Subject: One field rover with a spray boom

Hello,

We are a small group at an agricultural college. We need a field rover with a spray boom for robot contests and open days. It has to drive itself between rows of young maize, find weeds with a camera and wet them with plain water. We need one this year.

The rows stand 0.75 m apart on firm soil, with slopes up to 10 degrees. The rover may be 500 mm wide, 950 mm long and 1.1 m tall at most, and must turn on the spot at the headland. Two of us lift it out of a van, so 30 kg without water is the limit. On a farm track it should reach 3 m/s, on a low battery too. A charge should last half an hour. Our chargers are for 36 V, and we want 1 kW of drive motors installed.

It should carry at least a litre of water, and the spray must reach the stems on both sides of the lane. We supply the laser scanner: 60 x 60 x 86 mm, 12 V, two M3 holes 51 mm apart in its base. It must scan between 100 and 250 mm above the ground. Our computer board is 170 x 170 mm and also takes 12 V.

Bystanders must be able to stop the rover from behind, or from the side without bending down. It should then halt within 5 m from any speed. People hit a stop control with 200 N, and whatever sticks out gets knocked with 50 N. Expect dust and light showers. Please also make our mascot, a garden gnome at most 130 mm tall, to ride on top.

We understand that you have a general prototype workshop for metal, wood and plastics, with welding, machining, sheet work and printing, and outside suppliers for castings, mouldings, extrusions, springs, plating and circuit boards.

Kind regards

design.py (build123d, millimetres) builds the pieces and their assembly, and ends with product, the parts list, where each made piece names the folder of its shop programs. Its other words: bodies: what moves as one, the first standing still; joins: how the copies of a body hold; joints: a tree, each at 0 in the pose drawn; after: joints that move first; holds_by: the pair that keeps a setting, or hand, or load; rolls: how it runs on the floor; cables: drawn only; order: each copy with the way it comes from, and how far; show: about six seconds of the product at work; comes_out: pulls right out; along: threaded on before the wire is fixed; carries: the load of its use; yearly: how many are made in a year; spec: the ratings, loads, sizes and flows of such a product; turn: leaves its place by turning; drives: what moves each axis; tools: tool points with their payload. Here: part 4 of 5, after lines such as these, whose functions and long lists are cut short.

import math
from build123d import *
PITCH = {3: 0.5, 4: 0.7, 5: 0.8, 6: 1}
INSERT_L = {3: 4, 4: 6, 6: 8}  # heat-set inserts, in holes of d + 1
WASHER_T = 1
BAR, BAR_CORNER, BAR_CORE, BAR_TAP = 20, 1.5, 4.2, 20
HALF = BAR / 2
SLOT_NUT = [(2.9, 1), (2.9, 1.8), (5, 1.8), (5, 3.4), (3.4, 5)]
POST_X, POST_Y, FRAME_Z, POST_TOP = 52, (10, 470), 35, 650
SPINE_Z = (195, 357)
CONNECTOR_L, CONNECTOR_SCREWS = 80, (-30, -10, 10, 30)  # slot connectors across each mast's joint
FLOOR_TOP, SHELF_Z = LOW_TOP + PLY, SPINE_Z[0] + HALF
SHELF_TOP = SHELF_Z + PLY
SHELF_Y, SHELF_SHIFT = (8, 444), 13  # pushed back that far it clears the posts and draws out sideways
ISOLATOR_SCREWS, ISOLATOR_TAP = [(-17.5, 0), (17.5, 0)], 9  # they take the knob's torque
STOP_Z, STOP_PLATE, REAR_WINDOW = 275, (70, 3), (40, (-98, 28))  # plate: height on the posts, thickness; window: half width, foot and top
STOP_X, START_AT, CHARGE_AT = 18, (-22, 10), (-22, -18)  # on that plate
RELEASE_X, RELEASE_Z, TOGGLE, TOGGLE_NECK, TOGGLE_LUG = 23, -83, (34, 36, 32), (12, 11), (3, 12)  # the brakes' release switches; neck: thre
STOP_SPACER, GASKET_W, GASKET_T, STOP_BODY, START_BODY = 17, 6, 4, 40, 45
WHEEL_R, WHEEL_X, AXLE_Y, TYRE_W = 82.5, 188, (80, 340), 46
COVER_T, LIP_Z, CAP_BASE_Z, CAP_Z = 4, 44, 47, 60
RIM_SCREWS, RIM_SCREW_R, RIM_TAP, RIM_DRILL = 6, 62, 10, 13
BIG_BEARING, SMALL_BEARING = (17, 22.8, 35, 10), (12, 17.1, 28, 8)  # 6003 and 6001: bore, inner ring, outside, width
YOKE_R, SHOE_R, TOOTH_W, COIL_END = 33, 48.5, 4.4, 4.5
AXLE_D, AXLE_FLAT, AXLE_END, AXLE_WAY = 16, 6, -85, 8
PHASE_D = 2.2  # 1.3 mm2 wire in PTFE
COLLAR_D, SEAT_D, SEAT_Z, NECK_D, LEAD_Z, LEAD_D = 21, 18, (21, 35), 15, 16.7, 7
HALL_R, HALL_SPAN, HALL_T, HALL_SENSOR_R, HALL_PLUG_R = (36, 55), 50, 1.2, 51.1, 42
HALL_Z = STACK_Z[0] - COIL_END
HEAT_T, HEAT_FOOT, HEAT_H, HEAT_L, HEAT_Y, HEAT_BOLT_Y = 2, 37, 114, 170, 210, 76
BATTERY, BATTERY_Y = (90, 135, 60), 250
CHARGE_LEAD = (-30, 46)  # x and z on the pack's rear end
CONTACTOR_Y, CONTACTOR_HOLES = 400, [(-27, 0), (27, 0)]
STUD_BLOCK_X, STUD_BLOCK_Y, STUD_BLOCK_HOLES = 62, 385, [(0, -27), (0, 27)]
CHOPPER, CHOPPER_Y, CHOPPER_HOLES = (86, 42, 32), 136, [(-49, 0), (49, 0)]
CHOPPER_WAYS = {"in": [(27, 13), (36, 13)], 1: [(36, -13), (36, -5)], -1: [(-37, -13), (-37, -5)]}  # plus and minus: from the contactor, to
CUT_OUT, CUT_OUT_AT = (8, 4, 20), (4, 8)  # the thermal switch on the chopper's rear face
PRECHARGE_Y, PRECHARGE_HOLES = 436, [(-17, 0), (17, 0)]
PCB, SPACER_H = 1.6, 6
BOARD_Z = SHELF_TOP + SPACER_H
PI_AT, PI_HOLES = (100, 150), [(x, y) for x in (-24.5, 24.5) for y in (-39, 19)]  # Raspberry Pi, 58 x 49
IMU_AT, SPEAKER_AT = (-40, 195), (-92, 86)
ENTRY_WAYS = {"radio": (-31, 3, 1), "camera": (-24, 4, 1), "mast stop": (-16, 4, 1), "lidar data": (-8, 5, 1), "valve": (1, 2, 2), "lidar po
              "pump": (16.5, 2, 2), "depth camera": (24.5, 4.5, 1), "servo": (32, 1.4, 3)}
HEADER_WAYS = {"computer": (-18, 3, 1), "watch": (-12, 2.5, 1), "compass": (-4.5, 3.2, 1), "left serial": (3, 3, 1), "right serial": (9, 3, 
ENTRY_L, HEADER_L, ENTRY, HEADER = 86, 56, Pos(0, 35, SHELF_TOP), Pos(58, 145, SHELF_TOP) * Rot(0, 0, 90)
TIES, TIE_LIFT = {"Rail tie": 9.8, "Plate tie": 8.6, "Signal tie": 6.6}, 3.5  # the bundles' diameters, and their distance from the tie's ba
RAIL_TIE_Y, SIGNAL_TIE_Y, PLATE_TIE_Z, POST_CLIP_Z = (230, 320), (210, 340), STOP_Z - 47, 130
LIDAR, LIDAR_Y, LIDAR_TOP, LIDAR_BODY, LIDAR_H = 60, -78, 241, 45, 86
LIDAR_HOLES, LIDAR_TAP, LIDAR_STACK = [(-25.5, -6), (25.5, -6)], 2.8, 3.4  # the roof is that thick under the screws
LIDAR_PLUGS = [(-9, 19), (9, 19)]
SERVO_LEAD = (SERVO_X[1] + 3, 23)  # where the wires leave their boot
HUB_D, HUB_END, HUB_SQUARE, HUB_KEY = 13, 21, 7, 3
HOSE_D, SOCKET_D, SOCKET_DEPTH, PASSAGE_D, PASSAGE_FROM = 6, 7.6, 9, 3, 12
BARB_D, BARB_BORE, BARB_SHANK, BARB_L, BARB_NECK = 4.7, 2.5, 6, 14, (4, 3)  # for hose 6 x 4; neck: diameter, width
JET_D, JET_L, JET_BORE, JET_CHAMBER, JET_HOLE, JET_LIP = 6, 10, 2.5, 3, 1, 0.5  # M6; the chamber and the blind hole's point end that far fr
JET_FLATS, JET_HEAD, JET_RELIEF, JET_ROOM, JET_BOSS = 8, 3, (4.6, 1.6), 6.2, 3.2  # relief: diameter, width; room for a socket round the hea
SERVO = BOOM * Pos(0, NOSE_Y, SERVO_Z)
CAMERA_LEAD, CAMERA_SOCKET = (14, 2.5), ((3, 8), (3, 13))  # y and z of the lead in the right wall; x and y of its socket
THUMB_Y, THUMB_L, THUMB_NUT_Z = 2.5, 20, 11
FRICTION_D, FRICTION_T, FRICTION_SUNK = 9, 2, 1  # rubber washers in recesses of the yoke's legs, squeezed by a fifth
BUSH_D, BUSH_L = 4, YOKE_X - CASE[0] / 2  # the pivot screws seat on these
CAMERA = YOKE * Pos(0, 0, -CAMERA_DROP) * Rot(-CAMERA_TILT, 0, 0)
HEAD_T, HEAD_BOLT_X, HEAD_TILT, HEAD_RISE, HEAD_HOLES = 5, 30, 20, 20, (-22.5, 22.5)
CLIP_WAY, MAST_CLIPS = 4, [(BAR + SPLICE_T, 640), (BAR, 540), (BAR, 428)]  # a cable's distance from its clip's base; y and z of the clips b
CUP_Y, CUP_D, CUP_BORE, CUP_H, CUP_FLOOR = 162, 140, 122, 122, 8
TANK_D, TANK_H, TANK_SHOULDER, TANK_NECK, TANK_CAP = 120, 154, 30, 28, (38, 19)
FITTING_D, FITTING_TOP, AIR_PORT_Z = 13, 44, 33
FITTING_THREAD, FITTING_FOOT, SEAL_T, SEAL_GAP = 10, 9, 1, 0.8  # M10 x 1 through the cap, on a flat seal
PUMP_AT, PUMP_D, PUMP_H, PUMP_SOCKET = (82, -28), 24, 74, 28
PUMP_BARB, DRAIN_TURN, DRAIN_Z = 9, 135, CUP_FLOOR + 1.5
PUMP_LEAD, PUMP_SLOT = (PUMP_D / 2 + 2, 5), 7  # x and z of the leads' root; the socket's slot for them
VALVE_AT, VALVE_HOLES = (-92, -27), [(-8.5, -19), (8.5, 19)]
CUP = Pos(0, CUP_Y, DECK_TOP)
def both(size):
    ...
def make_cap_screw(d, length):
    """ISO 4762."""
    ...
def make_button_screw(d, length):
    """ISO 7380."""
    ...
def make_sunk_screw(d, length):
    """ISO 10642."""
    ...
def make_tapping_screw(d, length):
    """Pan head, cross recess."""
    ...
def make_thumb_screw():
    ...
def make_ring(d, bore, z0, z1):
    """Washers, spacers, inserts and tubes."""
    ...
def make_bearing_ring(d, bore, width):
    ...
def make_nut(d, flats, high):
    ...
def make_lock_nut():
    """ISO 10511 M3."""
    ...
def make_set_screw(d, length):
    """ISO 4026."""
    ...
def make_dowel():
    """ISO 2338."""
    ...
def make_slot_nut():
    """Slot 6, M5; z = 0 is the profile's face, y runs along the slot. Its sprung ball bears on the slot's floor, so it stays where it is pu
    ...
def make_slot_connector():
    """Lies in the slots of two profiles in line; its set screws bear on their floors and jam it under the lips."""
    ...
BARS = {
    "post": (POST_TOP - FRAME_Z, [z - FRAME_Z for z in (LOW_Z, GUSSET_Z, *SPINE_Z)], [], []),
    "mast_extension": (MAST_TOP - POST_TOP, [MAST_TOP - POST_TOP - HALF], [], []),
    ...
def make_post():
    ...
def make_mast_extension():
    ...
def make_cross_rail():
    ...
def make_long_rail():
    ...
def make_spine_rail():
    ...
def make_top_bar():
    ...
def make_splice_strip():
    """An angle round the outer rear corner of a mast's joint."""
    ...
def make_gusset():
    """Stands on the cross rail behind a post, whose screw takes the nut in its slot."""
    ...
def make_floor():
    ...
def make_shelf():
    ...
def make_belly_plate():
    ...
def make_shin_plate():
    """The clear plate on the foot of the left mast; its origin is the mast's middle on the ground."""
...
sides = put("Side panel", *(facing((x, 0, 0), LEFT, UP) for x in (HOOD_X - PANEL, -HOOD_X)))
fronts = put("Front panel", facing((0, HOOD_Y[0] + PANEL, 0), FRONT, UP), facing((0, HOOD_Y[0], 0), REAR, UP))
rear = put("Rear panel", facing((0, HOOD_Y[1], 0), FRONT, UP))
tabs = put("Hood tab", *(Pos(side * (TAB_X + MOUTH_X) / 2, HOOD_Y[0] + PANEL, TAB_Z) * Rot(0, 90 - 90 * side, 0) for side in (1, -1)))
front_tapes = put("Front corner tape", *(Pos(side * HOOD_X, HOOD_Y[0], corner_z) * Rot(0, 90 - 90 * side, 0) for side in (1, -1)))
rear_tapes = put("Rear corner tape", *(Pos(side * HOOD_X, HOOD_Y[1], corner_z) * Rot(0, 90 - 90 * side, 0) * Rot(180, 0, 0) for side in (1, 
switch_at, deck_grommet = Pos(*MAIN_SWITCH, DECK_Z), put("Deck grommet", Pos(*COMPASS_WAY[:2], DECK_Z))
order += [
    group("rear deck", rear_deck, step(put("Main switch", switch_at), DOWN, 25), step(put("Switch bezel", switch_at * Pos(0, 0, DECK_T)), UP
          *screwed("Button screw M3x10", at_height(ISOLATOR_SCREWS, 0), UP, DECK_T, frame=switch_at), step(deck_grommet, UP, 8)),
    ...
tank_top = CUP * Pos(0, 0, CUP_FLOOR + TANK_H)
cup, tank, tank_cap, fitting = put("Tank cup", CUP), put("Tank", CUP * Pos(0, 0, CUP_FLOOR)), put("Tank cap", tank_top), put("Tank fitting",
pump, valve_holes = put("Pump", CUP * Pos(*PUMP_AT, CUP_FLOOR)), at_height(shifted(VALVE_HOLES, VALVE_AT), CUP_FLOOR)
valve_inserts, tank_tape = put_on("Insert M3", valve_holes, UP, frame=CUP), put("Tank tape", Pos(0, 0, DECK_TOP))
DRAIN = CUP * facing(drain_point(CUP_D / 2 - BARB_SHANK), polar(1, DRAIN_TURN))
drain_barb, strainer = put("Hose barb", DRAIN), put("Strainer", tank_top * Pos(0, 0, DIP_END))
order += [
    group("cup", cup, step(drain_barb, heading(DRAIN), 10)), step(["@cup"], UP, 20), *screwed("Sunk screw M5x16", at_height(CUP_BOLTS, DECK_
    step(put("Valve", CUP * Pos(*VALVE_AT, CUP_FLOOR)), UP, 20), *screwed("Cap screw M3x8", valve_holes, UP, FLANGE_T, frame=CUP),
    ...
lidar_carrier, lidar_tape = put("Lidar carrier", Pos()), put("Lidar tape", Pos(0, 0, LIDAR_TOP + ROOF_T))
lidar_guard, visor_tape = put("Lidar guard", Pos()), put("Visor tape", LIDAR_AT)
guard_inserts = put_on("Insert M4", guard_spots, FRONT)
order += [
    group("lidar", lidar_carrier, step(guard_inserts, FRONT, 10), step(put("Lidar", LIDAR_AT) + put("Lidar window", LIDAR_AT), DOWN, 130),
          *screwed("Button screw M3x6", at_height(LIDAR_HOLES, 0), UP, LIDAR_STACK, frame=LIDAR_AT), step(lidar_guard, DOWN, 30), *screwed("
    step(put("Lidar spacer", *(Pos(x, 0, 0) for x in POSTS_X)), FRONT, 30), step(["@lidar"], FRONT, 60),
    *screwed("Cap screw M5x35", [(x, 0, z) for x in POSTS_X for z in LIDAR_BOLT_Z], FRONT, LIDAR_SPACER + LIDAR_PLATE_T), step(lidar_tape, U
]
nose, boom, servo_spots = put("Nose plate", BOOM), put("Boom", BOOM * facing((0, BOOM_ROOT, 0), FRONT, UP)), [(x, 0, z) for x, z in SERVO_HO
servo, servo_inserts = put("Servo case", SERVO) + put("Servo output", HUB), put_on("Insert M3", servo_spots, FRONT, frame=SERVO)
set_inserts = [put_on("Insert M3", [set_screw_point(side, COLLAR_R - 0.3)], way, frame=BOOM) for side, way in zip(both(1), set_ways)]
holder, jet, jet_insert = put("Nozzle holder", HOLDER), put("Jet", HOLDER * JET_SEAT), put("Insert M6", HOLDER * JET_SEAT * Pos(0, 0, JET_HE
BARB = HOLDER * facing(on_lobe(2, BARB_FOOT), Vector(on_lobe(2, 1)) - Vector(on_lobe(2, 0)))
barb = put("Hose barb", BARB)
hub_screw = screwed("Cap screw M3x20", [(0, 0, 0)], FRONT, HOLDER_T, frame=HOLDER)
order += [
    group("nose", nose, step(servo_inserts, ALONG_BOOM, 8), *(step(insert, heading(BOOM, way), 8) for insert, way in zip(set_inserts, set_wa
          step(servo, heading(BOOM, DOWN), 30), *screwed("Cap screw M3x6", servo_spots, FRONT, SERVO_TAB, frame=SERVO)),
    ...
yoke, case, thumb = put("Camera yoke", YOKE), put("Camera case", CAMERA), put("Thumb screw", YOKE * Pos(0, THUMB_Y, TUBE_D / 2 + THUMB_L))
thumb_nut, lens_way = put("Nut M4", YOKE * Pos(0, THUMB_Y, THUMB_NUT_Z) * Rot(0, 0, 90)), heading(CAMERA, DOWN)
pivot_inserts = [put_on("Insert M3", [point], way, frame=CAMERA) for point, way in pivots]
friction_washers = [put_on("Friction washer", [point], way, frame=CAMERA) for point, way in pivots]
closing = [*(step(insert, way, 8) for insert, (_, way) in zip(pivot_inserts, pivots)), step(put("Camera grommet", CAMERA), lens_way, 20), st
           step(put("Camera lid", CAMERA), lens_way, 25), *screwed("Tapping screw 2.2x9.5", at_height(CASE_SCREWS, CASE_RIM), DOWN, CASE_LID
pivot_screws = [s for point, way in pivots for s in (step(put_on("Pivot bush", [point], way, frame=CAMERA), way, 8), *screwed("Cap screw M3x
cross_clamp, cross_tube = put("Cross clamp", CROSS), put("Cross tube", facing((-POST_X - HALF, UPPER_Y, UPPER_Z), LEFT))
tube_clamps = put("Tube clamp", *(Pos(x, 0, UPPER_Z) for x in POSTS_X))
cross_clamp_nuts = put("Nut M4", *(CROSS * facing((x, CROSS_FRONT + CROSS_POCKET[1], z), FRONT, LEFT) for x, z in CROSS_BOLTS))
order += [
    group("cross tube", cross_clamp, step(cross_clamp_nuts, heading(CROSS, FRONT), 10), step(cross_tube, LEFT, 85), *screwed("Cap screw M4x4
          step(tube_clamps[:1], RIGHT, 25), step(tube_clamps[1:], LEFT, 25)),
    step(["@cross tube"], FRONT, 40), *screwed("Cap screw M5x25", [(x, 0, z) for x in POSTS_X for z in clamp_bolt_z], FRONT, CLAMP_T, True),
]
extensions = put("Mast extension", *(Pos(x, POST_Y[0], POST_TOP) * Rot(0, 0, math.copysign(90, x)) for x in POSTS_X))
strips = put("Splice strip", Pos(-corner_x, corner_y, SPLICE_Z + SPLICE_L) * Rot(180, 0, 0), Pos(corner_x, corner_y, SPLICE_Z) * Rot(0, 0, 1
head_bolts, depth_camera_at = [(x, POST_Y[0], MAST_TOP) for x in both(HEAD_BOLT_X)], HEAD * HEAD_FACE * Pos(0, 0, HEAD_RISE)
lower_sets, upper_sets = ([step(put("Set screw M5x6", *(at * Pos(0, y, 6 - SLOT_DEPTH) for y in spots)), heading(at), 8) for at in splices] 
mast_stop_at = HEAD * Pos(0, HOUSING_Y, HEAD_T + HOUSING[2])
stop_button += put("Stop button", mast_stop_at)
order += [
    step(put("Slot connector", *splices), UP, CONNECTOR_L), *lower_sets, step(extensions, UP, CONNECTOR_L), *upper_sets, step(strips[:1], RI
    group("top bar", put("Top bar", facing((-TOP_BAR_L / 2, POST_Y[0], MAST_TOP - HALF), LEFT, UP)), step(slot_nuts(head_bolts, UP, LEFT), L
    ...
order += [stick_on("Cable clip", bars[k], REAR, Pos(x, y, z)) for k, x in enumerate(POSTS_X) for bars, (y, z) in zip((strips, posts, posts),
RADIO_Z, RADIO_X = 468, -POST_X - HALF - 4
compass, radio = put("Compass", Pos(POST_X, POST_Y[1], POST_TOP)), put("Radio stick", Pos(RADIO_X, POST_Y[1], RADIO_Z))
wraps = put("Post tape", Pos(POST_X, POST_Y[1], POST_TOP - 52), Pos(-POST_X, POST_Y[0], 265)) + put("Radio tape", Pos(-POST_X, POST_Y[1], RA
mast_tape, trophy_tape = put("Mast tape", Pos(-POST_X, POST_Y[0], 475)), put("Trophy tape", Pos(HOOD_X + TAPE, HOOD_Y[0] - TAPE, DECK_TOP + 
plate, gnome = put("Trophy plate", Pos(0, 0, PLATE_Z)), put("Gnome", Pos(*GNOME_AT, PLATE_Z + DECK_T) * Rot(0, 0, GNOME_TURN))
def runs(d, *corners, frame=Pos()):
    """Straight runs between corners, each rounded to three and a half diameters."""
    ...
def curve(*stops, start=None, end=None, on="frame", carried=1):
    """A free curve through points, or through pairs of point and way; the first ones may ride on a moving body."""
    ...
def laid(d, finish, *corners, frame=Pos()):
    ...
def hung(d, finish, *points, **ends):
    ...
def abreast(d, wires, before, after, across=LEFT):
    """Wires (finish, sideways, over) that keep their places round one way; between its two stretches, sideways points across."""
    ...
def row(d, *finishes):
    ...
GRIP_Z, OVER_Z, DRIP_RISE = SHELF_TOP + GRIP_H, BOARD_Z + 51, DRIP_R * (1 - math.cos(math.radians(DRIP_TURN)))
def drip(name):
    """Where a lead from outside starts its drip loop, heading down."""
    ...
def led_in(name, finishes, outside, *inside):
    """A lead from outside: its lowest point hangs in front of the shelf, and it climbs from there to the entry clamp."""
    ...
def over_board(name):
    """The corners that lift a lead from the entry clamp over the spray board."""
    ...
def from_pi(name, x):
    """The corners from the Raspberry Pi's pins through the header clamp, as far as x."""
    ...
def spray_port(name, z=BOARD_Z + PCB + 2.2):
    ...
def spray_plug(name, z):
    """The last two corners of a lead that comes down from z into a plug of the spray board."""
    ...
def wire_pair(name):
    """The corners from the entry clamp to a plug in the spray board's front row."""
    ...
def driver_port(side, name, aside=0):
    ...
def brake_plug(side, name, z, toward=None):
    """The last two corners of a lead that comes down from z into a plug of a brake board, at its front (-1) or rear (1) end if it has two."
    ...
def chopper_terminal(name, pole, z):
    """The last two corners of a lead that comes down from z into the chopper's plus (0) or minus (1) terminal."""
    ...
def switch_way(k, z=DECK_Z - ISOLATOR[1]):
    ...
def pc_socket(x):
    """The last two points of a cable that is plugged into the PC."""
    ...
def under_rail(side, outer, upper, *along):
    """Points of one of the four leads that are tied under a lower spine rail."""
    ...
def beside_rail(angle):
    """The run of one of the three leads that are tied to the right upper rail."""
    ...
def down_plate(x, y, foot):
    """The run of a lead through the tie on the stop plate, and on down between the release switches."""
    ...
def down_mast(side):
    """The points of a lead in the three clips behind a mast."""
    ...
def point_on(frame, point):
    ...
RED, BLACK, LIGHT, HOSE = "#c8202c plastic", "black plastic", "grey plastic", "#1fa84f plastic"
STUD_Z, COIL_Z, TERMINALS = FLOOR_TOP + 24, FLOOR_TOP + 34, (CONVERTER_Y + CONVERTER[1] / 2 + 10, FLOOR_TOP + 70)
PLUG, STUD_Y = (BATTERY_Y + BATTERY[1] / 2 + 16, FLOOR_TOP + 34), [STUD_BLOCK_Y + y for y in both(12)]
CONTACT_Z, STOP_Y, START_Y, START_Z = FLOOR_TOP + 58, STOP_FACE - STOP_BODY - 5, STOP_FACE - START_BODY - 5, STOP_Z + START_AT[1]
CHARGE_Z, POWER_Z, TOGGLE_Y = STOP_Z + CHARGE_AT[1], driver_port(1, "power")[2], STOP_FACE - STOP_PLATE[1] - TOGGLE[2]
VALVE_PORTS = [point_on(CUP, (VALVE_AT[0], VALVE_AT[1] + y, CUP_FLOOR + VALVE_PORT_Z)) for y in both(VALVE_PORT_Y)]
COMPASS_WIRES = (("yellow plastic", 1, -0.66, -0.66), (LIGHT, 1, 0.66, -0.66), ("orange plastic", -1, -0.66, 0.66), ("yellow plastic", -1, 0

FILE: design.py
# Rails
#   36 V, 16 A: battery (4.4 Ah) - 25 A fuse - main switch - contactor - the chopper's terminals - two mainboards; minus returns the same way to the minus bar; 4 mm2 wire.
#     470 ohm across the contactor precharge the mainboards' capacitors, and pass under 1 W.
#     Braking current charges the pack: 63 W, or 1.7 A, down a 10 degree slope at 2 m/s. The chopper conducts only over 42.5 V, with a full pack or an open contactor; a stop from 5 m/s then warms it by 2.6 K.
#     It stands on spacers and sheds 10 W. If it has to burn more for long (63 W for 75 s), its cut-out drops RUN at 70 C, and the brake boards stop the rover.
#   36 V, 4 A: from the main switch's side of the contactor to the converter, in the same wire, so that the computers stay on when the drives are cut.
#     Both together draw 20.4 A at 30 V: 10 A a cell, under the fuse, and two thirds of what trips the protection board.
#   42 V, 2 A: charge socket - the battery's fused charge lead and protection board. The battery is charged in place.
#   12 V, 10 A: converter - PC (5 A), and spray board (2.8 A, 3 A fuse), which passes it on to the lidar and the stop circuit.
#   RUN, 12 V, 2 A: spray board - chopper's cut-out - rear stop button - mast stop button - self-holding relay - contactor's coil, both brake boards, pump, valve and the servo's regulator.
#   5 V, 2 A, twice: one regulator of the spray board, on RUN, for the servo (1.5 A at stall); one for the Raspberry Pi. USB from the PC feeds both cameras and the radio stick.
# Loads and inputs
#   Hub motors, 0.68 N m/A, 18 A peak each: left and right mainboard, by a cable of three 1.3 mm2 phases and five Hall wires through each axle. Each mainboard is set to draw 8 A at most, and to drive no faster than 3 m/s.
#     Starting and braking are ramped at 3 m/s2 and held to 9 A (6 N m) a motor, since 14 N m on one pair of wheels would lift the other; the peak is left for skid turns, where the sides pull against each other.
#   Mainboards: flashed to run while their button input is closed, which a relay of the brake board does on RUN, and with no idle shut-down. Each sends its 15 V back to that board in the same lead.
#     Their serial lines are UART0 (GPIO 14, 15) and UART3 (GPIO 4, 5) of the Raspberry Pi 4; from two seconds after the start, its heartbeat goes on only while both answer.
#   Brake boards: a tap of three cores from each motor's socket. Without RUN, or without their mainboard's 15 V, their first relays fall shut and put 2.7 ohm on each phase, 6 A at most.
#     Grip then sets the stop from 5 m/s: 3.5 to 4.2 m. 3.3 s after RUN at the earliest, and usually 6 s, further relays short the phases behind those contacts, so never a motor that is driven.
#     By then the rover stands, or rolls 0.7 m/s down a 10 degree slope, so they close on 10 A at most; it then creeps 0.05 m/s there, and is parked across a slope.
#     The brakes need no supply, so they also act if the fuse blows or the main switch is off.
#   Release switches, one a side, each with a lead of three cores to either end of its brake board: open, they break the shorts and leave the resistors, and the rover is pushed by its rear posts with 60 N at 1 m/s.
#   Stop buttons: either one drops the self-holding relay, and so does the Raspberry Pi's heartbeat if it ceases, by a fault or a stop by radio. The Pi senses RUN and clears its commands.
#   Start button: only it pulls that relay in again; a second press changes nothing.
#   Pump and valve: MOSFET outputs of the spray board. Servo: its plug on that board. Spray board, IMU and compass: the Raspberry Pi's pins.
#   Plugs on the spray board, JST series and ways: supply XH 2, servo XH 3, stop buttons XH 4, computer XH 5, coils XA 2, cut-out XA 3, lidar PH 2, watch PH 3, start PH 4, pump and valve VH 2.
#     Only the two stop buttons, which lie in series, and pump and valve, which have the same pin-out, can change places.
#   Lidar and Raspberry Pi: Ethernet to the PC. Loudspeaker: the PC's speaker output. The PC's fan hangs on its own board.
# A sheathed lead of several cores, and each bundle of five Hall wires, is one cable here, and the hoses are cables too
cables = [
    # Battery, fuse, main switch, contactor and chopper
    *(laid(4, finish, (side * 4, *PLUG), (side * 4, 358, PLUG[1]), (side * 36, STUD_Y[0], STUD_Z - 3), (side * (STUD_BLOCK_X - 11), STUD_Y[0], STUD_Z - 3)) for finish, side in ((RED, 1), (BLACK, -1))),
    laid(4, RED, switch_way(1), switch_way(1, 300), *down_plate(1, 2.05, 158), *((POST_X - HALF - CLIP_WAY, y, POST_CLIP_Z) for y in (494, 440)), (STUD_BLOCK_X, STUD_Y[1], POST_CLIP_Z), (STUD_BLOCK_X, STUD_Y[1], STUD_Z)),
    laid(4, RED, switch_way(0), switch_way(0, 305), *down_plate(1, -2.05, 160), (-10, CONTACTOR_Y, 160), (-10, CONTACTOR_Y, CONTACT_Z)),
    laid(4, RED, (10, CONTACTOR_Y, CONTACT_Z), (10, CONTACTOR_Y, 146), *under_rail(1, -1, -1, 335, 215), *chopper_terminal("in", 0, 140)),
    laid(4, BLACK, (-STUD_BLOCK_X, STUD_Y[1], STUD_Z), (-STUD_BLOCK_X, STUD_Y[1], 164), (20, 352, 172), *under_rail(1, -1, 1, 335, 205), *chopper_terminal("in", 1, 170)),
    *(laid(2, RED, (x, PRECHARGE_Y, FLOOR_TOP + 12), (x, PRECHARGE_Y, CONTACT_Z - 4), (x, CONTACTOR_Y + 9, CONTACT_Z - 4)) for x in both(10)),
    *(laid(4, finish, driver_port(side, "power", aside), (side * x, HEAT_Y + aside, POWER_Z), (side * x, CHOPPER_Y + CHOPPER_WAYS[side][pole][1], POWER_Z), *chopper_terminal(side, pole, POWER_Z))
      for side in both(1) for pole, (finish, x, aside) in enumerate(((RED, 96, -4), (BLACK, 88, 4)))),
    # Converter and charge socket
    laid(4, RED, (-17, CONTACTOR_Y, CONTACT_Z - 4), (-38, CONTACTOR_Y, CONTACT_Z - 4), (-38, 360, 176), *under_rail(-1, -1, 1, 335, 205), (-22, 150, TERMINALS[1]), (-22, *TERMINALS)),
    laid(4, BLACK, (-STUD_BLOCK_X, STUD_Y[0], STUD_Z), (-STUD_BLOCK_X, STUD_Y[0], 140), *under_rail(-1, -1, -1, 335, 215), (-30, 155, TERMINALS[1]), (-30, *TERMINALS)),
    laid(4, BLACK, (0, *TERMINALS), (0, 140, TERMINALS[1]), (0, 140, spray_port("supply")[2]), spray_port("supply")),
    laid(4, BLACK, (20, *TERMINALS), (20, 130, TERMINALS[1]), (9, 152, 160), (9, 152, BOARD_Z + 20), *pc_socket(18)),
    *abreast(2, row(2, BLACK, RED), runs(2.2, (CHARGE_AT[0], STOP_FACE - 13, CHARGE_Z), (CHARGE_AT[0], 472, CHARGE_Z), (-8, 475, CHARGE_Z - 2), *down_plate(-2.3, 0, PLATE_TIE_Z + 2)),
             runs(2.5, down_plate(-2.3, 0, PLATE_TIE_Z - 2)[1], down_plate(-2.3, 0, 148)[1], (CHARGE_LEAD[0], 352, 148), *((CHARGE_LEAD[0], y, FLOOR_TOP + CHARGE_LEAD[1]) for y in (352, BATTERY_Y + BATTERY[1] / 2 + 8))), REAR),
    # The stop circuit, and what RUN feeds
    laid(2.5, BLACK, point_on(CUT_OUT_PLACE, (0, CUT_OUT[1] / 2, CUT_OUT[2])), (CUT_OUT_AT[0], CHOPPER_Y + (CHOPPER[1] + CUT_OUT[1]) / 2, 262), *spray_plug("cut-out", 262)),
    laid(3, BLACK, *spray_plug("rear stop", 295)[::-1], *beside_rail(300), (STOP_X, 425, STOP_Z), (STOP_X, STOP_Y, STOP_Z)),
    laid(3, BLACK, *spray_plug("start", 305)[::-1], *beside_rail(180), (START_AT[0], 420, START_Z), (START_AT[0], START_Y, START_Z)),
    laid(3, BLACK, *spray_plug("coils", 320)[::-1], *beside_rail(60), (-20, 390, 350), *((2, SHELF_Y[1] + CLIP_WAY, z) for z in (285, COIL_Z)), (2, CONTACTOR_Y + 25, COIL_Z)),
    *(laid(3, BLACK, (side * 6, CONTACTOR_Y + 22, COIL_Z), (side * 44, CONTACTOR_Y + 22, COIL_Z), (side * 44, 385, 112), (side * 50, 335, 112), (side * 50, 262, 112), *brake_plug(side, "coils", 112)) for side in both(1)),
    *(laid(3, BLACK, driver_port(side, "button"), (side * 106, *driver_port(side, "button")[1:]), *brake_plug(side, "driver", driver_port(side, "button")[2])) for side in both(1)),
    *(laid(4, BLACK, *((side * (RELEASE_X + aside), y, STOP_Z + RELEASE_Z - 10) for y in (TOGGLE_Y, 435)), *under_rail(side, 1, -toward, 372, y0), *brake_plug(side, "release", 140, toward))
      for side in both(1) for toward, aside, y0 in ((-1, -7, 195), (1, 7, 300))),
    # The Raspberry Pi and the PC
    laid(3, LIGHT, *from_pi("computer", 39), (39, 98, 256), *spray_plug("computer", 256)),
    laid(2.5, LIGHT, *from_pi("watch", -54), (-54, spray_port("watch")[1], 240), *spray_plug("watch", 240)),
    laid(2.5, LIGHT, *from_pi("IMU", 42), (24, 185, 231), (IMU_AT[0] - 8, IMU_AT[1], 231), (IMU_AT[0] - 8, IMU_AT[1], SHELF_TOP + 7)),
    *(laid(3, LIGHT, *from_pi(name, x), (x, HEADER.position.Y + HEADER_WAYS[name][0], 112), (x + side * 2, 176, 112), (side * 84, 178, 106), (side * 104, *driver_port(side, "serial")[1:]), driver_port(side, "serial"))
      for name, side, x in (("left serial", 1, -2), ("right serial", -1, -9))),
    hung(5, "blue plastic", (PI_AT[0] - 18, PI_AT[1] + 44, BOARD_Z + 9), pc_socket(60)[1], start=REAR, end=REAR),
    *(laid(2, finish, (SPEAKER_AT[0] + k, SPEAKER_AT[1] + 27, SHELF_TOP + 20), (SPEAKER_AT[0] + k, 160, SHELF_TOP + 20), *pc_socket(k - 62)) for finish, k in ((RED, -1.5), (BLACK, 1.5))),
    # The leads from outside
    *led_in("mast stop", [BLACK], curve(point_on(mast_stop_at, (0, 0, -STOP_BODY - 5)), (-2, 26, 712), (-36, 27, 678), *down_mast(-1), (-45, 26, 396), (-36.5, 17, 370), (-30, 16, 335), (-19, 3, 298), (-16, -14, 268),
                                        drip("mast stop"), start=DOWN, end=DOWN), *spray_plug("mast stop", GRIP_Z)),
    *(lead for name, (x, y), inside in (("lidar data", LIDAR_PLUGS[0], [(-10, 170, OVER_Z), *pc_socket(-14)]), ("lidar power", LIDAR_PLUGS[1], spray_plug("lidar", OVER_Z)))
      for lead in led_in(name, [BLACK], runs(ENTRY_WAYS[name][1], (x, LIDAR_Y + y, LIDAR_TOP + 24), (x, LIDAR_Y + y, 284), (*drip(name)[:2], 284), drip(name)), *over_board(name), *inside)),
    *led_in("camera", [BLACK], curve(*((point_on(CAMERA, point), RIGHT) for point in ((CAMERA_SOCKET[0][0], sum(CAMERA_SOCKET[1]) / 2, CAMERA_LEAD[1]), *((x, *CAMERA_LEAD) for x in reversed(CASE_WALL)))),
                                     ((-36, -241, 427), REAR), (-28, -221, 428), (-12, -205, 433), (1, -191, 440), (9, -171, 454), (12, -152, 469),
                                     (8, -130, 481), (-3, -110, 472), (-10, -92, 455), (-2, -70, 444), (9, -50, 449), (3, -33, 460), (-10, -22, 452), (-15, -9, 428), (-16, 7, 400), (-19, 6, 365), (-23, -5, 320), (-24, -16, 275),
                                     drip("camera"), end=DOWN, on="camera", carried=3), *over_board("camera"), (-28, 170, OVER_Z), *pc_socket(-28)),
    *led_in("depth camera", [BLACK], curve(point_on(depth_camera_at, (45, -10, 0)), (68, -18, 732), (74, 10, 710), (60, 28, 682), *down_mast(1), (46, 26, 398), (32, 15, 380), (28, 9, 356), (26, -3, 315), (24.5, -16, 270),
                                           drip("depth camera"), start=LEFT, end=DOWN), *over_board("depth camera"), (24, 175, OVER_Z), *pc_socket(34)),
    *led_in("radio", [BLACK], curve((RADIO_X, POST_Y[1], RADIO_Z), (RADIO_X, 462, 445), (-58, 420, 438), (-75, 290, 485), (-82, 200, 508), (-72, 120, 510), (-60, 47, 510), (-58, 33, 478), (-51, 33, 430), (-38, 27, 397),
                                    (-31, 13, 374), (-31, 2, 345), (-31, -14, 285), drip("radio"), start=DOWN, end=DOWN), *over_board("radio"), (-45, 100, OVER_Z), (-45, 170, OVER_Z), *pc_socket(-45)),
    *led_in("servo", ["#f08a4a plastic", RED, "#5a3626 plastic"],
            curve(point_on(SERVO, (*SERVO_LEAD, 0)), (24, -112, 421), (31, -104, 393), (27, -80, 357), (34, -58, 330), (40, -50, 314), (52, -50, 305), (74, -56, 298), (92, -58, 276), (90, -57, 246), (72, -56, 232), (52, -50, 249),
                  (44, -41, 268), (37, -29, 274), (33, -20, 260), drip("servo"), start=LEFT, end=DOWN), *wire_pair("servo")),
    *led_in("pump", [RED, BLACK], curve(point_on(CUP, (PUMP_AT[0] + PUMP_LEAD[0], PUMP_AT[1], CUP_FLOOR + PUMP_LEAD[1])), (106, 132, 383), (110, 122, 380), (98, 113, 377), (72, 108, 376), (56, 88, 376), (57, 58, 380), (68, 26, 398),
                                        (75, 0, 408), (83, -30, 400), (87, -54, 372), (72, -54, 338), (48, -30, 306), (28, -26, 288), (18, -20, 263), drip("pump"), start=LEFT, end=DOWN), *wire_pair("pump")),

    *led_in("valve", [RED, BLACK], curve(point_on(CUP, (VALVE_AT[0], VALVE_AT[1] - 14, CUP_FLOOR + 36)), (-86, 100, 412), (-55, 60, 398), (-26, 24, 388), (-11, 12, 355), (0, -8, 300), drip("valve"), start=FRONT, end=DOWN),
            *wire_pair("valve")),
    # The compass's wires fill their grommet, hang in a drip loop under it, and run on in the clips of the left upper rail
    *(wire for finish, k, u, v in COMPASS_WIRES for wire in abreast(
        1.3, [(finish, u, v)],
        curve((POST_X - 8, POST_Y[1] + k, POST_TOP + 7), (47, 479 + 2 * k, 695), (62, 492 + 2 * k, 724), (73, 497 + 2 * k, 718), (66, 492 + 2 * k, 680), (58, 486 + k, 620), (67, 486 + k, 470),
              *(((*COMPASS_WAY[:2], z), DOWN) for z in (380, 355)), (86, 466, 295), (88, 445, 278), (86, 422, 298), (72, 380, 348), (POST_X + HALF + CLIP_WAY, SIGNAL_TIE_Y[1] + 8, SPINE_Z[1]), start=UP, end=FRONT),
        runs(2.5, *((POST_X + HALF + CLIP_WAY, y, SPINE_Z[1]) for y in (SIGNAL_TIE_Y[1] - 8, SIGNAL_TIE_Y[0] - 15)), (66, 172, 330), (40, HEADER.position.Y + HEADER_WAYS["compass"][0], 290), *from_pi("compass", 40)[::-1]))),
    # Water from the valve to the nozzle and from the tank to the valve; air from the pump to the tank; the cup's drain, over the deck's edge.
    # The hoses are pushed on or in by 8 mm, and drawn from the tips of their barbs and ports
    hung(HOSE_D, HOSE, point_on(BARB, (0, 0, BARB_L)), (point_on(BARB, (0, 0, BARB_L + 4)), heading(BARB)), (22, -161, 367), (30, -156, 320), (47, -143, 272), (82, -125, 258), (119, -108, 281), (138, -90, 319), (134, -72, 357),
         (122, -56, 401), (104, -30, 440), (78, 12, 459), (42, 44, 462), (2, 60, 463), (-48, 68, 459), (-84, 68, 436), (-93, 72, 404), VALVE_PORTS[0],
         start=heading(BARB), end=REAR, on="nozzle", carried=2),
    hung(HOSE_D, HOSE, point_on(tank_top, (0, 0, FITTING_TOP)), (-22, 162, 598), (-50, 162, 578), (-72, 163, 550), (-99, 170, 512), (-112, 192, 465), (-104, 208, 420), (-94, 192, 393), VALVE_PORTS[1], start=UP, end=FRONT),
    hung(HOSE_D, HOSE, point_on(CUP, (PUMP_AT[0] - 3, PUMP_AT[1], CUP_FLOOR + PUMP_H + PUMP_BARB)), (75, 121, 482), (68, 100, 500), (48, 86, 506), (24, 81, 494), (-8, 76, 459), (-32, 76, 428), (-44, 80, 396), (-18, 82, 376), (30, 88, 380),
         (62, 106, 396), (92, 115, 416), (103, 135, 426), (98, 166, 428), (78, 208, 412), (32, 244, 398), (-25, 250, 435), (-58, 225, 505), (-56, 184, 552), point_on(tank_top, (-22, 0, AIR_PORT_Z)), start=(0, -0.3, 1), end=LEFT),
    hung(HOSE_D, HOSE, point_on(DRAIN, (0, 0, BARB_L)), (-90, 244, 376), (-125, 256, 376), ((-148, 258, 374), RIGHT), ((-168, 258, 352), DOWN), (-158, 258, 290), (-155, 258, 200), start=heading(DRAIN), end=DOWN),
]
for wheel, (at, side, y) in WHEELS.items():
    end, toward = wheel.split()[0], math.copysign(1, y - HEAT_Y)
    socket, tap = driver_port(side, end, -4 * toward), driver_port(side, end, 4.5 * toward)
    cables.append(laid(6, BLACK, point_on(at, (0, 0, 6)), (side * 81, y, WHEEL_R), (side * 81, *socket[1:]), socket))
    cables.append(laid(5, BLACK, tap, *brake_plug(side, "phases", tap[2], toward)))
    cables += [laid(PHASE_D, finish, (x, k, 6), (x, k, LEAD_Z - x), (23, k, LEAD_Z - x), (YOKE_R - 2.3, 2 * k, HALL_Z + 3), frame=at) for finish, x, k in (("yellow plastic", 0.2, -1.6), ("green plastic", -1.4, 0), ("blue plastic", 0.2, 1.6))]
    cables.append(laid(1.5, RED, (1.5, 0, 6), (1.5, 0, LEAD_Z - 1.2), (23, 0, LEAD_Z - 1.2), (28, 0, HALL_Z - HALL_T - 0.9), (HALL_PLUG_R, 0, HALL_Z - HALL_T - 0.9), frame=at))

if __name__ == "__main__":
    def copies(piece, shape):
        return [at * shape for at in places[piece]]

    assembly = Compound(children=[
        *copies("Post", make_post()),  # Post
        *copies("Mast extension", make_mast_extension()),  # Mast extension
        *copies("Cross rail", make_cross_rail()),  # Cross rail
        *copies("Long rail", make_long_rail()),  # Long rail
        *copies("Spine rail", make_spine_rail()),  # Spine rail
        *copies("Top bar", make_top_bar()),  # Top bar
        *copies("Splice strip", make_splice_strip()),  # Splice strip
        *copies("Gusset", make_gusset()),  # Gusset
        *copies("Floor", make_floor()),  # Floor
        *copies("Shelf", make_shelf()),  # Shelf
        *copies("Belly plate", make_belly_plate()),  # Belly plate
        *copies("Shin plate", make_shin_plate()),  # Shin plate
        *copies("Side panel", make_side_panel()),  # Side panel
        *copies("Front panel", make_front_panel()),  # Front panel
        *copies("Rear panel", make_rear_panel()),  # Rear panel
        *copies("Deck", make_deck()),  # Deck
        *copies("Front deck", make_front_deck()),  # Front deck
        *copies("Rear deck", make_rear_deck()),  # Rear deck
        *copies("Post seal", make_post_seal()),  # Post seal
        *copies("Hood tab", make_hood_tab()),  # Hood tab
        *copies("Deck tape", make_deck_tape()),  # Deck tape
        *copies("Front corner tape", make_corner_tape(46, 30)),  # Front corner tape
        *copies("Rear corner tape", make_corner_tape(30, 62)),  # Rear corner tape
        *copies("Trophy tape", make_trophy_tape()),  # Trophy tape
        *copies("Post tape", make_post_tape(52)),  # Post tape
        *copies("Radio tape", make_post_tape(50, 8)),  # Radio tape
        *copies("Mast tape", make_mast_tape()),  # Mast tape
        *copies("Lidar tape", make_lidar_tape()),  # Lidar tape
        *copies("Visor tape", make_visor_tape()),  # Visor tape
        *copies("Tank tape", make_tank_tape()),  # Tank tape
        *copies("Main switch", make_main_switch()),  # Main switch
        *copies("Switch bezel", make_ring(27, 22, 0, 5)),  # Switch bezel
        *copies("Stop button", make_stop_button()),  # Stop button
        *copies("Start button", make_start_button()),  # Start button
        *copies("Switch nut", make_nut(22, 27, 5)),  # Switch nut
        *copies("Release switch", make_release_switch()),  # Release switch
        *copies("Toggle boot", make_toggle_boot()),  # Toggle boot
        *copies("Stop plate", make_stop_plate()),  # Stop plate
        *copies("Stop spacer", make_stop_spacer()),  # Stop spacer
        *copies("Stop housing", make_stop_housing()),  # Stop housing
        *copies("Window gasket", make_window_gasket()),  # Window gasket
        *copies("Socket cap", make_socket_cap()),  # Socket cap
        *copies("Charge socket", make_charge_socket()),  # Charge socket
        *copies("Socket nut", make_nut(8, 13, 4)),  # Socket nut
        *copies("Deck grommet", make_deck_grommet()),  # Deck grommet
        *copies("Tyre", make_tyre()),  # Tyre
        *copies("Wheel shell", make_wheel_shell()),  # Wheel shell
        *copies("Wheel cover", make_wheel_cover()),  # Wheel cover
        *copies("Flux ring", make_flux_ring()),  # Flux ring
        *copies("Magnet set", make_magnet_set()),  # Magnet set
        *copies("Stator core", make_stator_core()),  # Stator core
        *copies("Winding", make_winding()),  # Winding
        *copies("Axle", make_axle()),  # Axle
        *copies("Lead grommet", make_ring(LEAD_D + 0.2, 5.6, 0, 6)),  # Lead grommet
        *copies("Axle grommet", make_ring(AXLE_WAY + 0.25, 6, 0, 10)),  # Axle grommet
        *copies("Stator carrier", make_stator_carrier()),  # Stator carrier
        *copies("Hall board", make_hall_board()),  # Hall board
        *copies("Hall sensor", make_hall_sensor()),  # Hall sensor
        *copies("V-ring", make_v_ring()),  # V-ring
        *copies("Large bearing inner ring", make_bearing_ring(BIG_BEARING[1], BIG_BEARING[0], BIG_BEARING[3])),  # Large bearing inner ring
        *copies("Large bearing outer ring", make_bearing_ring(BIG_BEARING[2], BIG_BEARING[1] + 0.4, BIG_BEARING[3])),  # Large bearing outer ring
        *copies("Small bearing inner ring", make_bearing_ring(SMALL_BEARING[1], SMALL_BEARING[0], SMALL_BEARING[3])),  # Small bearing inner ring
        *copies("Small bearing outer ring", make_bearing_ring(SMALL_BEARING[2], SMALL_BEARING[1] + 0.4, SMALL_BEARING[3])),  # Small bearing outer ring
        *copies("Axle block", make_axle_block()),  # Axle block
        *copies("Axle cap", make_axle_cap()),  # Axle cap
        *copies("Heat plate", make_heat_plate()),  # Heat plate
        *copies("Mainboard", make_mainboard()),  # Mainboard
        *copies("Battery", make_battery()),  # Battery
        *copies("Battery strap", make_battery_strap()),  # Battery strap
        *copies("Battery chock", make_battery_chock()),  # Battery chock
        *copies("Converter", make_converter()),  # Converter
        *copies("Contactor", make_contactor()),  # Contactor
        *copies("Precharge resistor", make_precharge_resistor()),  # Precharge resistor
        *copies("Brake chopper", make_chopper()),  # Brake chopper
        *copies("Thermal cut-out", make_cut_out()),  # Thermal cut-out
        *copies("Brake board", make_brake_board()),  # Brake board
        *copies("Fuse holder", make_stud_block()),  # Fuse holder
        *copies("Minus bar", make_stud_block()),  # Minus bar
        *copies("PC", make_pc()),  # PC
        *copies("Raspberry Pi", make_raspberry_pi()),  # Raspberry Pi
        *copies("Header plug", make_header_plug()),  # Header plug
        *copies("Header clamp", make_header_clamp()),  # Header clamp
        *copies("Header bar", make_header_bar()),  # Header bar
        *copies("Entry clamp", make_entry_clamp()),  # Entry clamp
        *copies("Entry bar", make_entry_bar()),  # Entry bar
        *copies("Spray board", make_spray_board()),  # Spray board
        *copies("IMU", make_sensor_module(20)),  # IMU
        *copies("Compass", make_sensor_module(20)),  # Compass
        *copies("Radio stick", make_radio_stick()),  # Radio stick
        *copies("Loudspeaker", make_loudspeaker()),  # Loudspeaker
        *copies("Lidar", make_lidar_body()),  # Lidar
        *copies("Lidar window", make_lidar_window()),  # Lidar window
        *copies("Lidar spacer", make_lidar_spacer()),  # Lidar spacer
        *copies("Lidar carrier", make_lidar_carrier()),  # Lidar carrier
        *copies("Lidar guard", make_lidar_guard()),  # Lidar guard
        *copies("Back plate", make_back_plate()),  # Back plate
        *copies("Left truss", make_left_truss()),  # Left truss
        *copies("Right truss", make_right_truss()),  # Right truss
        *copies("Nose plate", make_nose_plate()),  # Nose plate
        *copies("Boom", make_boom()),  # Boom
        *copies("Servo case", make_servo_case()),  # Servo case
        *copies("Servo output", make_servo_output()),  # Servo output
        *copies("Nozzle holder", make_nozzle_holder()),  # Nozzle holder
        *copies("Jet", make_jet()),  # Jet
        *copies("Hose barb", make_hose_barb()),  # Hose barb
        *copies("Camera yoke", make_camera_yoke()),  # Camera yoke
        *copies("Camera case", make_camera_case()),  # Camera case
        *copies("Camera lid", make_camera_lid()),  # Camera lid
        *copies("Camera grommet", make_camera_grommet()),  # Camera grommet
        *copies("Board camera", make_board_camera()),  # Board camera
        *copies("Thumb screw", make_thumb_screw()),  # Thumb screw
        *copies("Cross tube", make_cross_tube()),  # Cross tube
        *copies("Tube clamp", make_tube_clamp()),  # Tube clamp
        *copies("Cross clamp", make_cross_clamp()),  # Cross clamp
        *copies("Head bracket", make_head_bracket()),  # Head bracket
        *copies("Depth camera", make_depth_camera()),  # Depth camera
        *copies("Cable clip", make_cable_clip()),  # Cable clip
        *copies("Rail tie", make_cable_tie(TIES["Rail tie"])),  # Rail tie
        *copies("Plate tie", make_cable_tie(TIES["Plate tie"])),  # Plate tie
        *copies("Signal tie", make_cable_tie(TIES["Signal tie"])),  # Signal tie
        *copies("Tank cup", make_tank_cup()),  # Tank cup
        *copies("Tank", make_tank()),  # Tank
        *copies("Tank cap", make_tank_cap()),  # Tank cap
        *copies("Tank fitting", make_tank_fitting()),  # Tank fitting
        *copies("Strainer", make_strainer()),  # Strainer
        *copies("Fitting seal", make_ring(FITTING_D, FITTING_THREAD, 0, SEAL_T)),  # Fitting seal
        *copies("Fitting nut", make_nut(FITTING_THREAD, 16, 5)),  # Fitting nut
        *copies("Pump", make_pump()),  # Pump
        *copies("Valve", make_valve()),  # Valve

        *copies("Trophy plate", make_trophy_plate()),  # Trophy plate
        *copies("Gnome", make_gnome()),  # Gnome
        *copies("Slot nut", make_slot_nut()),  # Slot nut
        *copies("Slot connector", make_slot_connector()),  # Slot connector
        *copies("Set screw M5x6", make_set_screw(5, 6)),  # Set screw M5x6
        *copies("Dowel 5x20", make_dowel()),  # Dowel 5x20
        *copies("Lock nut M3", make_lock_nut()),  # Lock nut M3
        *copies("Nut M4", make_nut(4, 7, 3.2)),  # Nut M4
        *copies("Nut M5", make_nut(5, 8, 4.7)),  # Nut M5
        *copies("Washer M5", make_ring(10, 5.3, 0, WASHER_T)),  # Washer M5
        *copies("Friction washer", make_ring(FRICTION_D, BUSH_D + 0.3, 0, FRICTION_T)),  # Friction washer
        *copies("Pivot bush", make_ring(BUSH_D, 3.1, 0, BUSH_L)),  # Pivot bush
        *copies("Board spacer", make_ring(6, 3.2, 0, SPACER_H)),  # Board spacer
        *copies("Insert M3", make_ring(4, 3, -INSERT_L[3], 0)),  # Insert M3
        *copies("Insert M4", make_ring(5, 4, -INSERT_L[4], 0)),  # Insert M4
        *copies("Insert M6", make_ring(7, 6, -INSERT_L[6], 0)),  # Insert M6
        *copies("Button screw M3x6", make_button_screw(3, 6)),  # Button screw M3x6
        *copies("Button screw M3x10", make_button_screw(3, 10)),  # Button screw M3x10
        *copies("Button screw M5x8", make_button_screw(5, 8)),  # Button screw M5x8
        *copies("Button screw M5x14", make_button_screw(5, 14)),  # Button screw M5x14
        *copies("Button screw M5x16", make_button_screw(5, 16)),  # Button screw M5x16
        *copies("Button screw M5x20", make_button_screw(5, 20)),  # Button screw M5x20
        *copies("Button screw M5x25", make_button_screw(5, 25)),  # Button screw M5x25
        *copies("Button screw M5x40", make_button_screw(5, 40)),  # Button screw M5x40
        *copies("Cap screw M3x6", make_cap_screw(3, 6)),  # Cap screw M3x6
        *copies("Cap screw M3x8", make_cap_screw(3, 8)),  # Cap screw M3x8
        *copies("Cap screw M3x10", make_cap_screw(3, 10)),  # Cap screw M3x10
        *copies("Cap screw M3x12", make_cap_screw(3, 12)),  # Cap screw M3x12
        *copies("Cap screw M3x20", make_cap_screw(3, 20)),  # Cap screw M3x20
        *copies("Cap screw M4x12", make_cap_screw(4, 12)),  # Cap screw M4x12
        *copies("Cap screw M4x45", make_cap_screw(4, 45)),  # Cap screw M4x45
        *copies("Cap screw M5x25", make_cap_screw(5, 25)),  # Cap screw M5x25
        *copies("Cap screw M5x30", make_cap_screw(5, 30)),  # Cap screw M5x30
        *copies("Cap screw M5x35", make_cap_screw(5, 35)),  # Cap screw M5x35
        *copies("Cap screw M5x50", make_cap_screw(5, 50)),  # Cap screw M5x50
        *copies("Sunk screw M4x12", make_sunk_screw(4, 12)),  # Sunk screw M4x12
        *copies("Sunk screw M5x16", make_sunk_screw(5, 16)),  # Sunk screw M5x16
        *copies("Tapping screw 2.2x9.5", make_tapping_screw(2.2, 9.5)),  # Tapping screw 2.2x9.5
        *copies("Tapping screw 2.2x16", make_tapping_screw(2.2, 16)),  # Tapping screw 2.2x16
        *copies("Tapping screw 2.9x6.5", make_tapping_screw(2.9, 6.5)),  # Tapping screw 2.9x6.5
        *copies("Tapping screw 2.9x13", make_tapping_screw(2.9, 13)),  # Tapping screw 2.9x13
        *copies("Tapping screw 2.9x16", make_tapping_screw(2.9, 16)),  # Tapping screw 2.9x16
    ])


# ---------------------------------------------------------------- product
def made(material, finish, *names, **more):
    return {name: {"folder": name.lower().replace(" ", "_"), "material": material, "finish": finish, **more} for name in names}


def bought(name, finish, material, grams, **more):
    return {"bought": name, "finish": finish, "material": material, "grams": grams, **more}


def tape(colour, grams):
    return bought(f"duct tape 48 mm, {colour}", {"black": "black plastic", "silver": "#b9bdc4 plastic"}[colour], "fabric", grams, flexible=True)


def thread(d, start, end, male=False, pitch=None):
    return {"male": male, "d": d, "pitch": pitch or PITCH[d], "from": list(start), "to": list(end)}


def bar_threads(name):
    length, *_, tapped = BARS[name.lower().replace(" ", "_")]
    return [thread(5, (0, 0, 0), (0, 0, BAR_TAP)) if end == "start" else thread(5, (0, 0, length), (0, 0, length - BAR_TAP)) for end in tapped]


GREY = "#b4b9c2 plastic"
STANDARDS = {"Button screw": "ISO7380", "Cap screw": "ISO4762", "Sunk screw": "ISO10642", "Set screw": "ISO4026", "Tapping screw": "TAPPING"}
STATOR, LIDAR_UNIT, SERVO_UNIT = "wound hub motor stator 36 V 250 W, 14 rpm/V, 0.18 ohm a phase, 27 slots", "SICK TiM 2D lidar sensor 12 V 4 W", "hobby servo 5 V 1.5 A, 40 x 20, metal gears 250:1, with hub"
pieces = {
    **{name: made("aluminium 6063-T6", "aluminium", name, threads=bar_threads(name))[name] for name in ("Post", "Mast extension", "Cross rail", "Long rail", "Spine rail", "Top bar")},
    **made("aluminium 6063-T6", "aluminium", "Splice strip"),
    **made("aluminium 6061-T6", "aluminium", "Boom", "Cross tube", "Wheel cover", "Stator carrier", "Axle block", "Axle cap"),
    **made("aluminium 6061-T6", "aluminium", "Wheel shell", threads=[thread(4, (x, y, COVER_T), (x, y, COVER_T + RIM_TAP)) for x, y in RIM_HOLES]),
    **made("aluminium 5052-H32", "aluminium", "Heat plate", "Stop plate"),
    **made("steel C45", "zinc steel", "Axle"), **made("mild steel S235", "zinc steel", "Flux ring"), **made("brass C360", "brass", "Hose barb"),
    **made("brass C360", "brass", "Jet", threads=[thread(JET_D, (0, 0, JET_L), (0, 0, JET_HEAD + JET_RELIEF[1]), True)]),
    **made("plywood", "beech", "Floor", "Shelf"),
    **made("acrylic", "clear", "Side panel", "Front panel", "Rear panel", "Deck", "Front deck", "Rear deck", "Shin plate"), **made("PC", "clear", "Belly plate"), **made("acrylic", "#1580e0 plastic", "Trophy plate"),
    **made("PETG", GREY, "Gusset", "Battery chock", "Hood tab", "Lidar spacer", "Lidar carrier", "Lidar guard", "Back plate", "Left truss", "Right truss", "Nose plate", "Nozzle holder", "Tube clamp", "Cross clamp", "Head bracket", "Stop spacer"),
    **made("PETG", "yellow plastic", "Stop housing"),
    **made("PETG", "#a3b2ba plastic", "Tank cup"), **made("PETG", "black plastic", "Camera yoke", "Camera case", "Camera lid"), **made("PLA", "#d4d8e2 plastic", "Gnome"),
    **made("FR4", "green", "Hall board", "Spray board", "Brake board"),
    **made("PETG", "black plastic", "Entry clamp", "Entry bar", "Header clamp", "Header bar"),
    "Deck tape": tape("black", 28), "Front corner tape": tape("black", 5), "Rear corner tape": tape("black", 6), "Post tape": tape("black", 1), "Radio tape": tape("black", 1), "Mast tape": tape("black", 1),
    "Visor tape": tape("black", 0.2), "Trophy tape": tape("silver", 3), "Lidar tape": tape("silver", 5), "Tank tape": tape("silver", 8),
    "Tyre": bought("solid hoverboard tyre 6.5 inch", "#3a3a3c rubber", "rubber NR", 355),
    "Lead grommet": bought("silicone grommet sleeve for a 7 mm hole", "black rubber", "silicone", 0.2),
    "Axle grommet": bought("silicone grommet sleeve for an 8 mm hole", "black rubber", "silicone", 0.3),
    "Magnet set": bought("hub motor rotor magnets, 30 NdFeB arcs", "nickel", "steel", 120),
    "Stator core": bought(STATOR, "steel", "electrical steel M400-50A", 560), "Winding": bought(STATOR, "copper", "copper", 250),
    "Large bearing inner ring": {"bought": "BEARING 6003"}, "Large bearing outer ring": {"bought": "BEARING 6003"},  # both sizes with two rubber seals (2RS); the cover's spigot is greased
    "Small bearing inner ring": {"bought": "BEARING 6001"}, "Small bearing outer ring": {"bought": "BEARING 6001"},
    "V-ring": bought("V-ring shaft seal VA-16", "black rubber", "rubber NBR", 1), "Hall sensor": bought("Hall latch SS41F 5 V, TO-92S", "black plastic", "PBT-GF30", 0.1),
    "Mainboard": bought("hoverboard mainboard, dual BLDC motor driver 36 V 2 x 20 A", "#1f7a3c plastic", "FR4", 170),
    "Battery": bought("Li-ion battery pack 36 V 4.4 Ah, 10S2P of high-drain cells, with 30 A protection board, thermistor and fused charge lead", "#1c62d0 plastic", "PVC", 1000),
    "Battery strap": bought("hook-and-loop strap 20 x 400", "black plastic", "fabric", 6, flexible=True), "Charge socket": {"bought": "JACK 5.5x2.1"},
    "Converter": bought("DC-DC converter 36 V to 12 V 120 W, common minus, fused", "dark grey paint", "aluminium", 480),
    "Contactor": bought("DC contactor 48 V 50 A with terminal cover, coil 12 V with diode", "black plastic", "PA6-GF30", 150),
    "Precharge resistor": bought("aluminium-housed resistor 470 ohm 10 W", "brass", "aluminium", 8),
    "Brake chopper": bought("shunt brake chopper 12 to 58 V, set to 42.5 V, with 2 ohm resistor and 30 A feed-through terminals, 900 W peak", "aluminium", "aluminium", 150),
    "Thermal cut-out": bought("bimetal thermal cut-out switch KSD9700, opens at 70 C, 24 V 5 A", "steel", "steel", 3),
    "Fuse holder": bought("fuse 58 V 25 A in covered holder", "black plastic", "PA6-GF30", 35), "Minus bar": bought("bus bar 100 A, two studs, with cover", "black plastic", "PA6-GF30", 35),
    "Main switch": bought("rotary battery isolator switch 48 V 50 A, covered M5 terminals, M22 neck and two M3 fixing holes", GREY, "PA6-GF30", 120,
                          threads=[thread(22, (0, 0, 9), (0, 0, 0), True, 1.5), *(thread(3, (x, y, 0), (x, y, -ISOLATOR_TAP)) for x, y in ISOLATOR_SCREWS)]),
    "Release switch": bought("toggle switch, four poles on-off, 50 V 15 A, M12 neck with locking ring", "black plastic", "PA6-GF30", 55, threads=[thread(TOGGLE_NECK[0], (0, 0, TOGGLE_NECK[1]), (0, 0, 0), True, 0.75)]),
    "Toggle boot": bought("sealing boot with nut M12x0.75", "black rubber", "silicone", 3, threads=[thread(TOGGLE_NECK[0], (0, 0, 0), (0, 0, 5), pitch=0.75)]),
    "Switch bezel": bought("sealing bezel ring M22x1.5", GREY, "PA6", 2, threads=[thread(22, (0, 0, 0), (0, 0, 5), pitch=1.5)]),
    "Stop button": bought("emergency stop button, latching, 22 mm, 24 V 3 A", "red plastic", "PA6-GF30", 50, threads=[thread(22, (0, 0, 0), (0, 0, -12), True, 1.5)]),
    "Start button": bought("push button, 22 mm, one make contact 48 V 1 A", "green plastic", "PA6-GF30", 45, threads=[thread(22, (0, 0, 0), (0, 0, -12), True, 1.5)]),
    "Socket cap": bought("rubber dust cap for a 10 mm socket", "black rubber", "rubber EPDM", 1), "Window gasket": bought("self-adhesive foam strip 6 x 4", "black rubber", "foam", 1),
    "Post seal": bought("clear polyurethane sealant", "clear", "TPU", 0.6),
    "Switch nut": bought("lock nut M22x1.5", "black plastic", "PA6", 2, threads=[thread(22, (0, 0, 0), (0, 0, 5), pitch=1.5)]),
    "PC": bought("mini-ITX computer board 12 V 60 W with cooler, two LAN ports and speaker output", "#22303a plastic", "FR4", 480), "Raspberry Pi": bought("Raspberry Pi 4 computer board 5 V 6 W", "#1f7a3c plastic", "FR4", 46),
    "Header plug": bought("crimp housing 2 x 20 ways, 2.54 mm, keyed", "black plastic", "PBT-GF30", 6),
    "IMU": bought("IMU sensor module 3.3 V on adhesive pad", "blue plastic", "FR4", 3), "Compass": bought("compass sensor module 3.3 V on adhesive pad", "white plastic", "FR4", 3),
    "Radio stick": bought("USB WLAN stick 5 V", "black plastic", "ABS", 8), "Loudspeaker": bought("oval loudspeaker 8 ohm 5 W", "#23262c paint", "steel", 200),
    "Lidar": bought(LIDAR_UNIT, "#c4c6c0 paint", "aluminium", 200, threads=[thread(3, (x, y, 0), (x, y, -LIDAR_TAP)) for x, y in LIDAR_HOLES]), "Lidar window": bought(LIDAR_UNIT, "black plastic", "PC", 50),
    "Servo case": bought(SERVO_UNIT, "black plastic", "PA6-GF30", 52), "Servo output": bought(SERVO_UNIT, "aluminium", "aluminium", 6, threads=[thread(3, (0, -HUB_END - HUB_KEY, 0), (0, -12.5, 0))]),
    "Board camera": bought("USB board camera 5 V 1 W, 32 x 32, M12 lens", "black plastic", "FR4", 14),
    "Depth camera": bought("USB depth camera 5 V 3 W", "aluminium", "aluminium", 72, threads=[thread(3, (x, 0, 0), (x, -5, 0)) for x in HEAD_HOLES]),
    "Thumb screw": bought("knurled thumb screw M4x20", "zinc steel", "steel", 15, threads=[thread(4, (0, 0, 0), (0, 0, -THUMB_L), True)]),
    "Tank": bought("pressure bottle 1.5 l, 3 bar", "#14d65a plastic", "HDPE", 135, threads=[thread(TANK_NECK, (0, 0, TANK_H + 1), (0, 0, TANK_H + TANK_CAP[1] - 3), True, 3)]),
    "Tank cap": bought("bottle screw cap 28 mm with seal and 10 mm port", "#6e747c plastic", "PP", 9, threads=[thread(TANK_NECK, (0, 0, 1), (0, 0, TANK_CAP[1] - 3), pitch=3)]),
    "Tank fitting": bought("tank head M10x1 with dip tube, non-return air inlet, gauge and 1.5 bar relief, push-in 6 mm", "black plastic", "acetal (POM)", 30,
                           threads=[thread(FITTING_THREAD, (0, 0, TANK_CAP[1]), (0, 0, FITTING_FOOT), True, 1)]),
    "Strainer": bought("suction strainer 14 x 22, stainless mesh 0.15 mm, push-on 6 mm", "white plastic", "acetal (POM)", 2),
    "Camera grommet": bought("slit rubber grommet for a 4 mm cable, with collar", "black rubber", "rubber EPDM", 0.2),
    "Fitting seal": bought("flat seal 10 x 13 x 1", "black rubber", "rubber EPDM", 0.1),
    "Pump": bought("diaphragm air pump 12 V 4 W, 0.8 bar, 2 l/min", "#ece6d4 plastic", "ABS", 60), "Valve": bought("solenoid valve 12 V 4 W, normally closed, push-in 6 mm", "black plastic", "PA6-GF30", 110),
    "Slot nut": bought("T-slot nut M5 with spring ball, slot 6", "zinc steel", "steel", 3, threads=[thread(5, (0, 0, -SLOT_NUT[0][1]), (0, 0, -SLOT_NUT[-1][1]))]),
    "Slot connector": bought("straight slot connector 80 mm, 4 x M5, slot 6", "zinc steel", "steel", 18,
                             threads=[thread(5, (0, y, -SLOT_NUT[0][1]), (0, y, -SLOT_NUT[-1][1])) for y in CONNECTOR_SCREWS]),
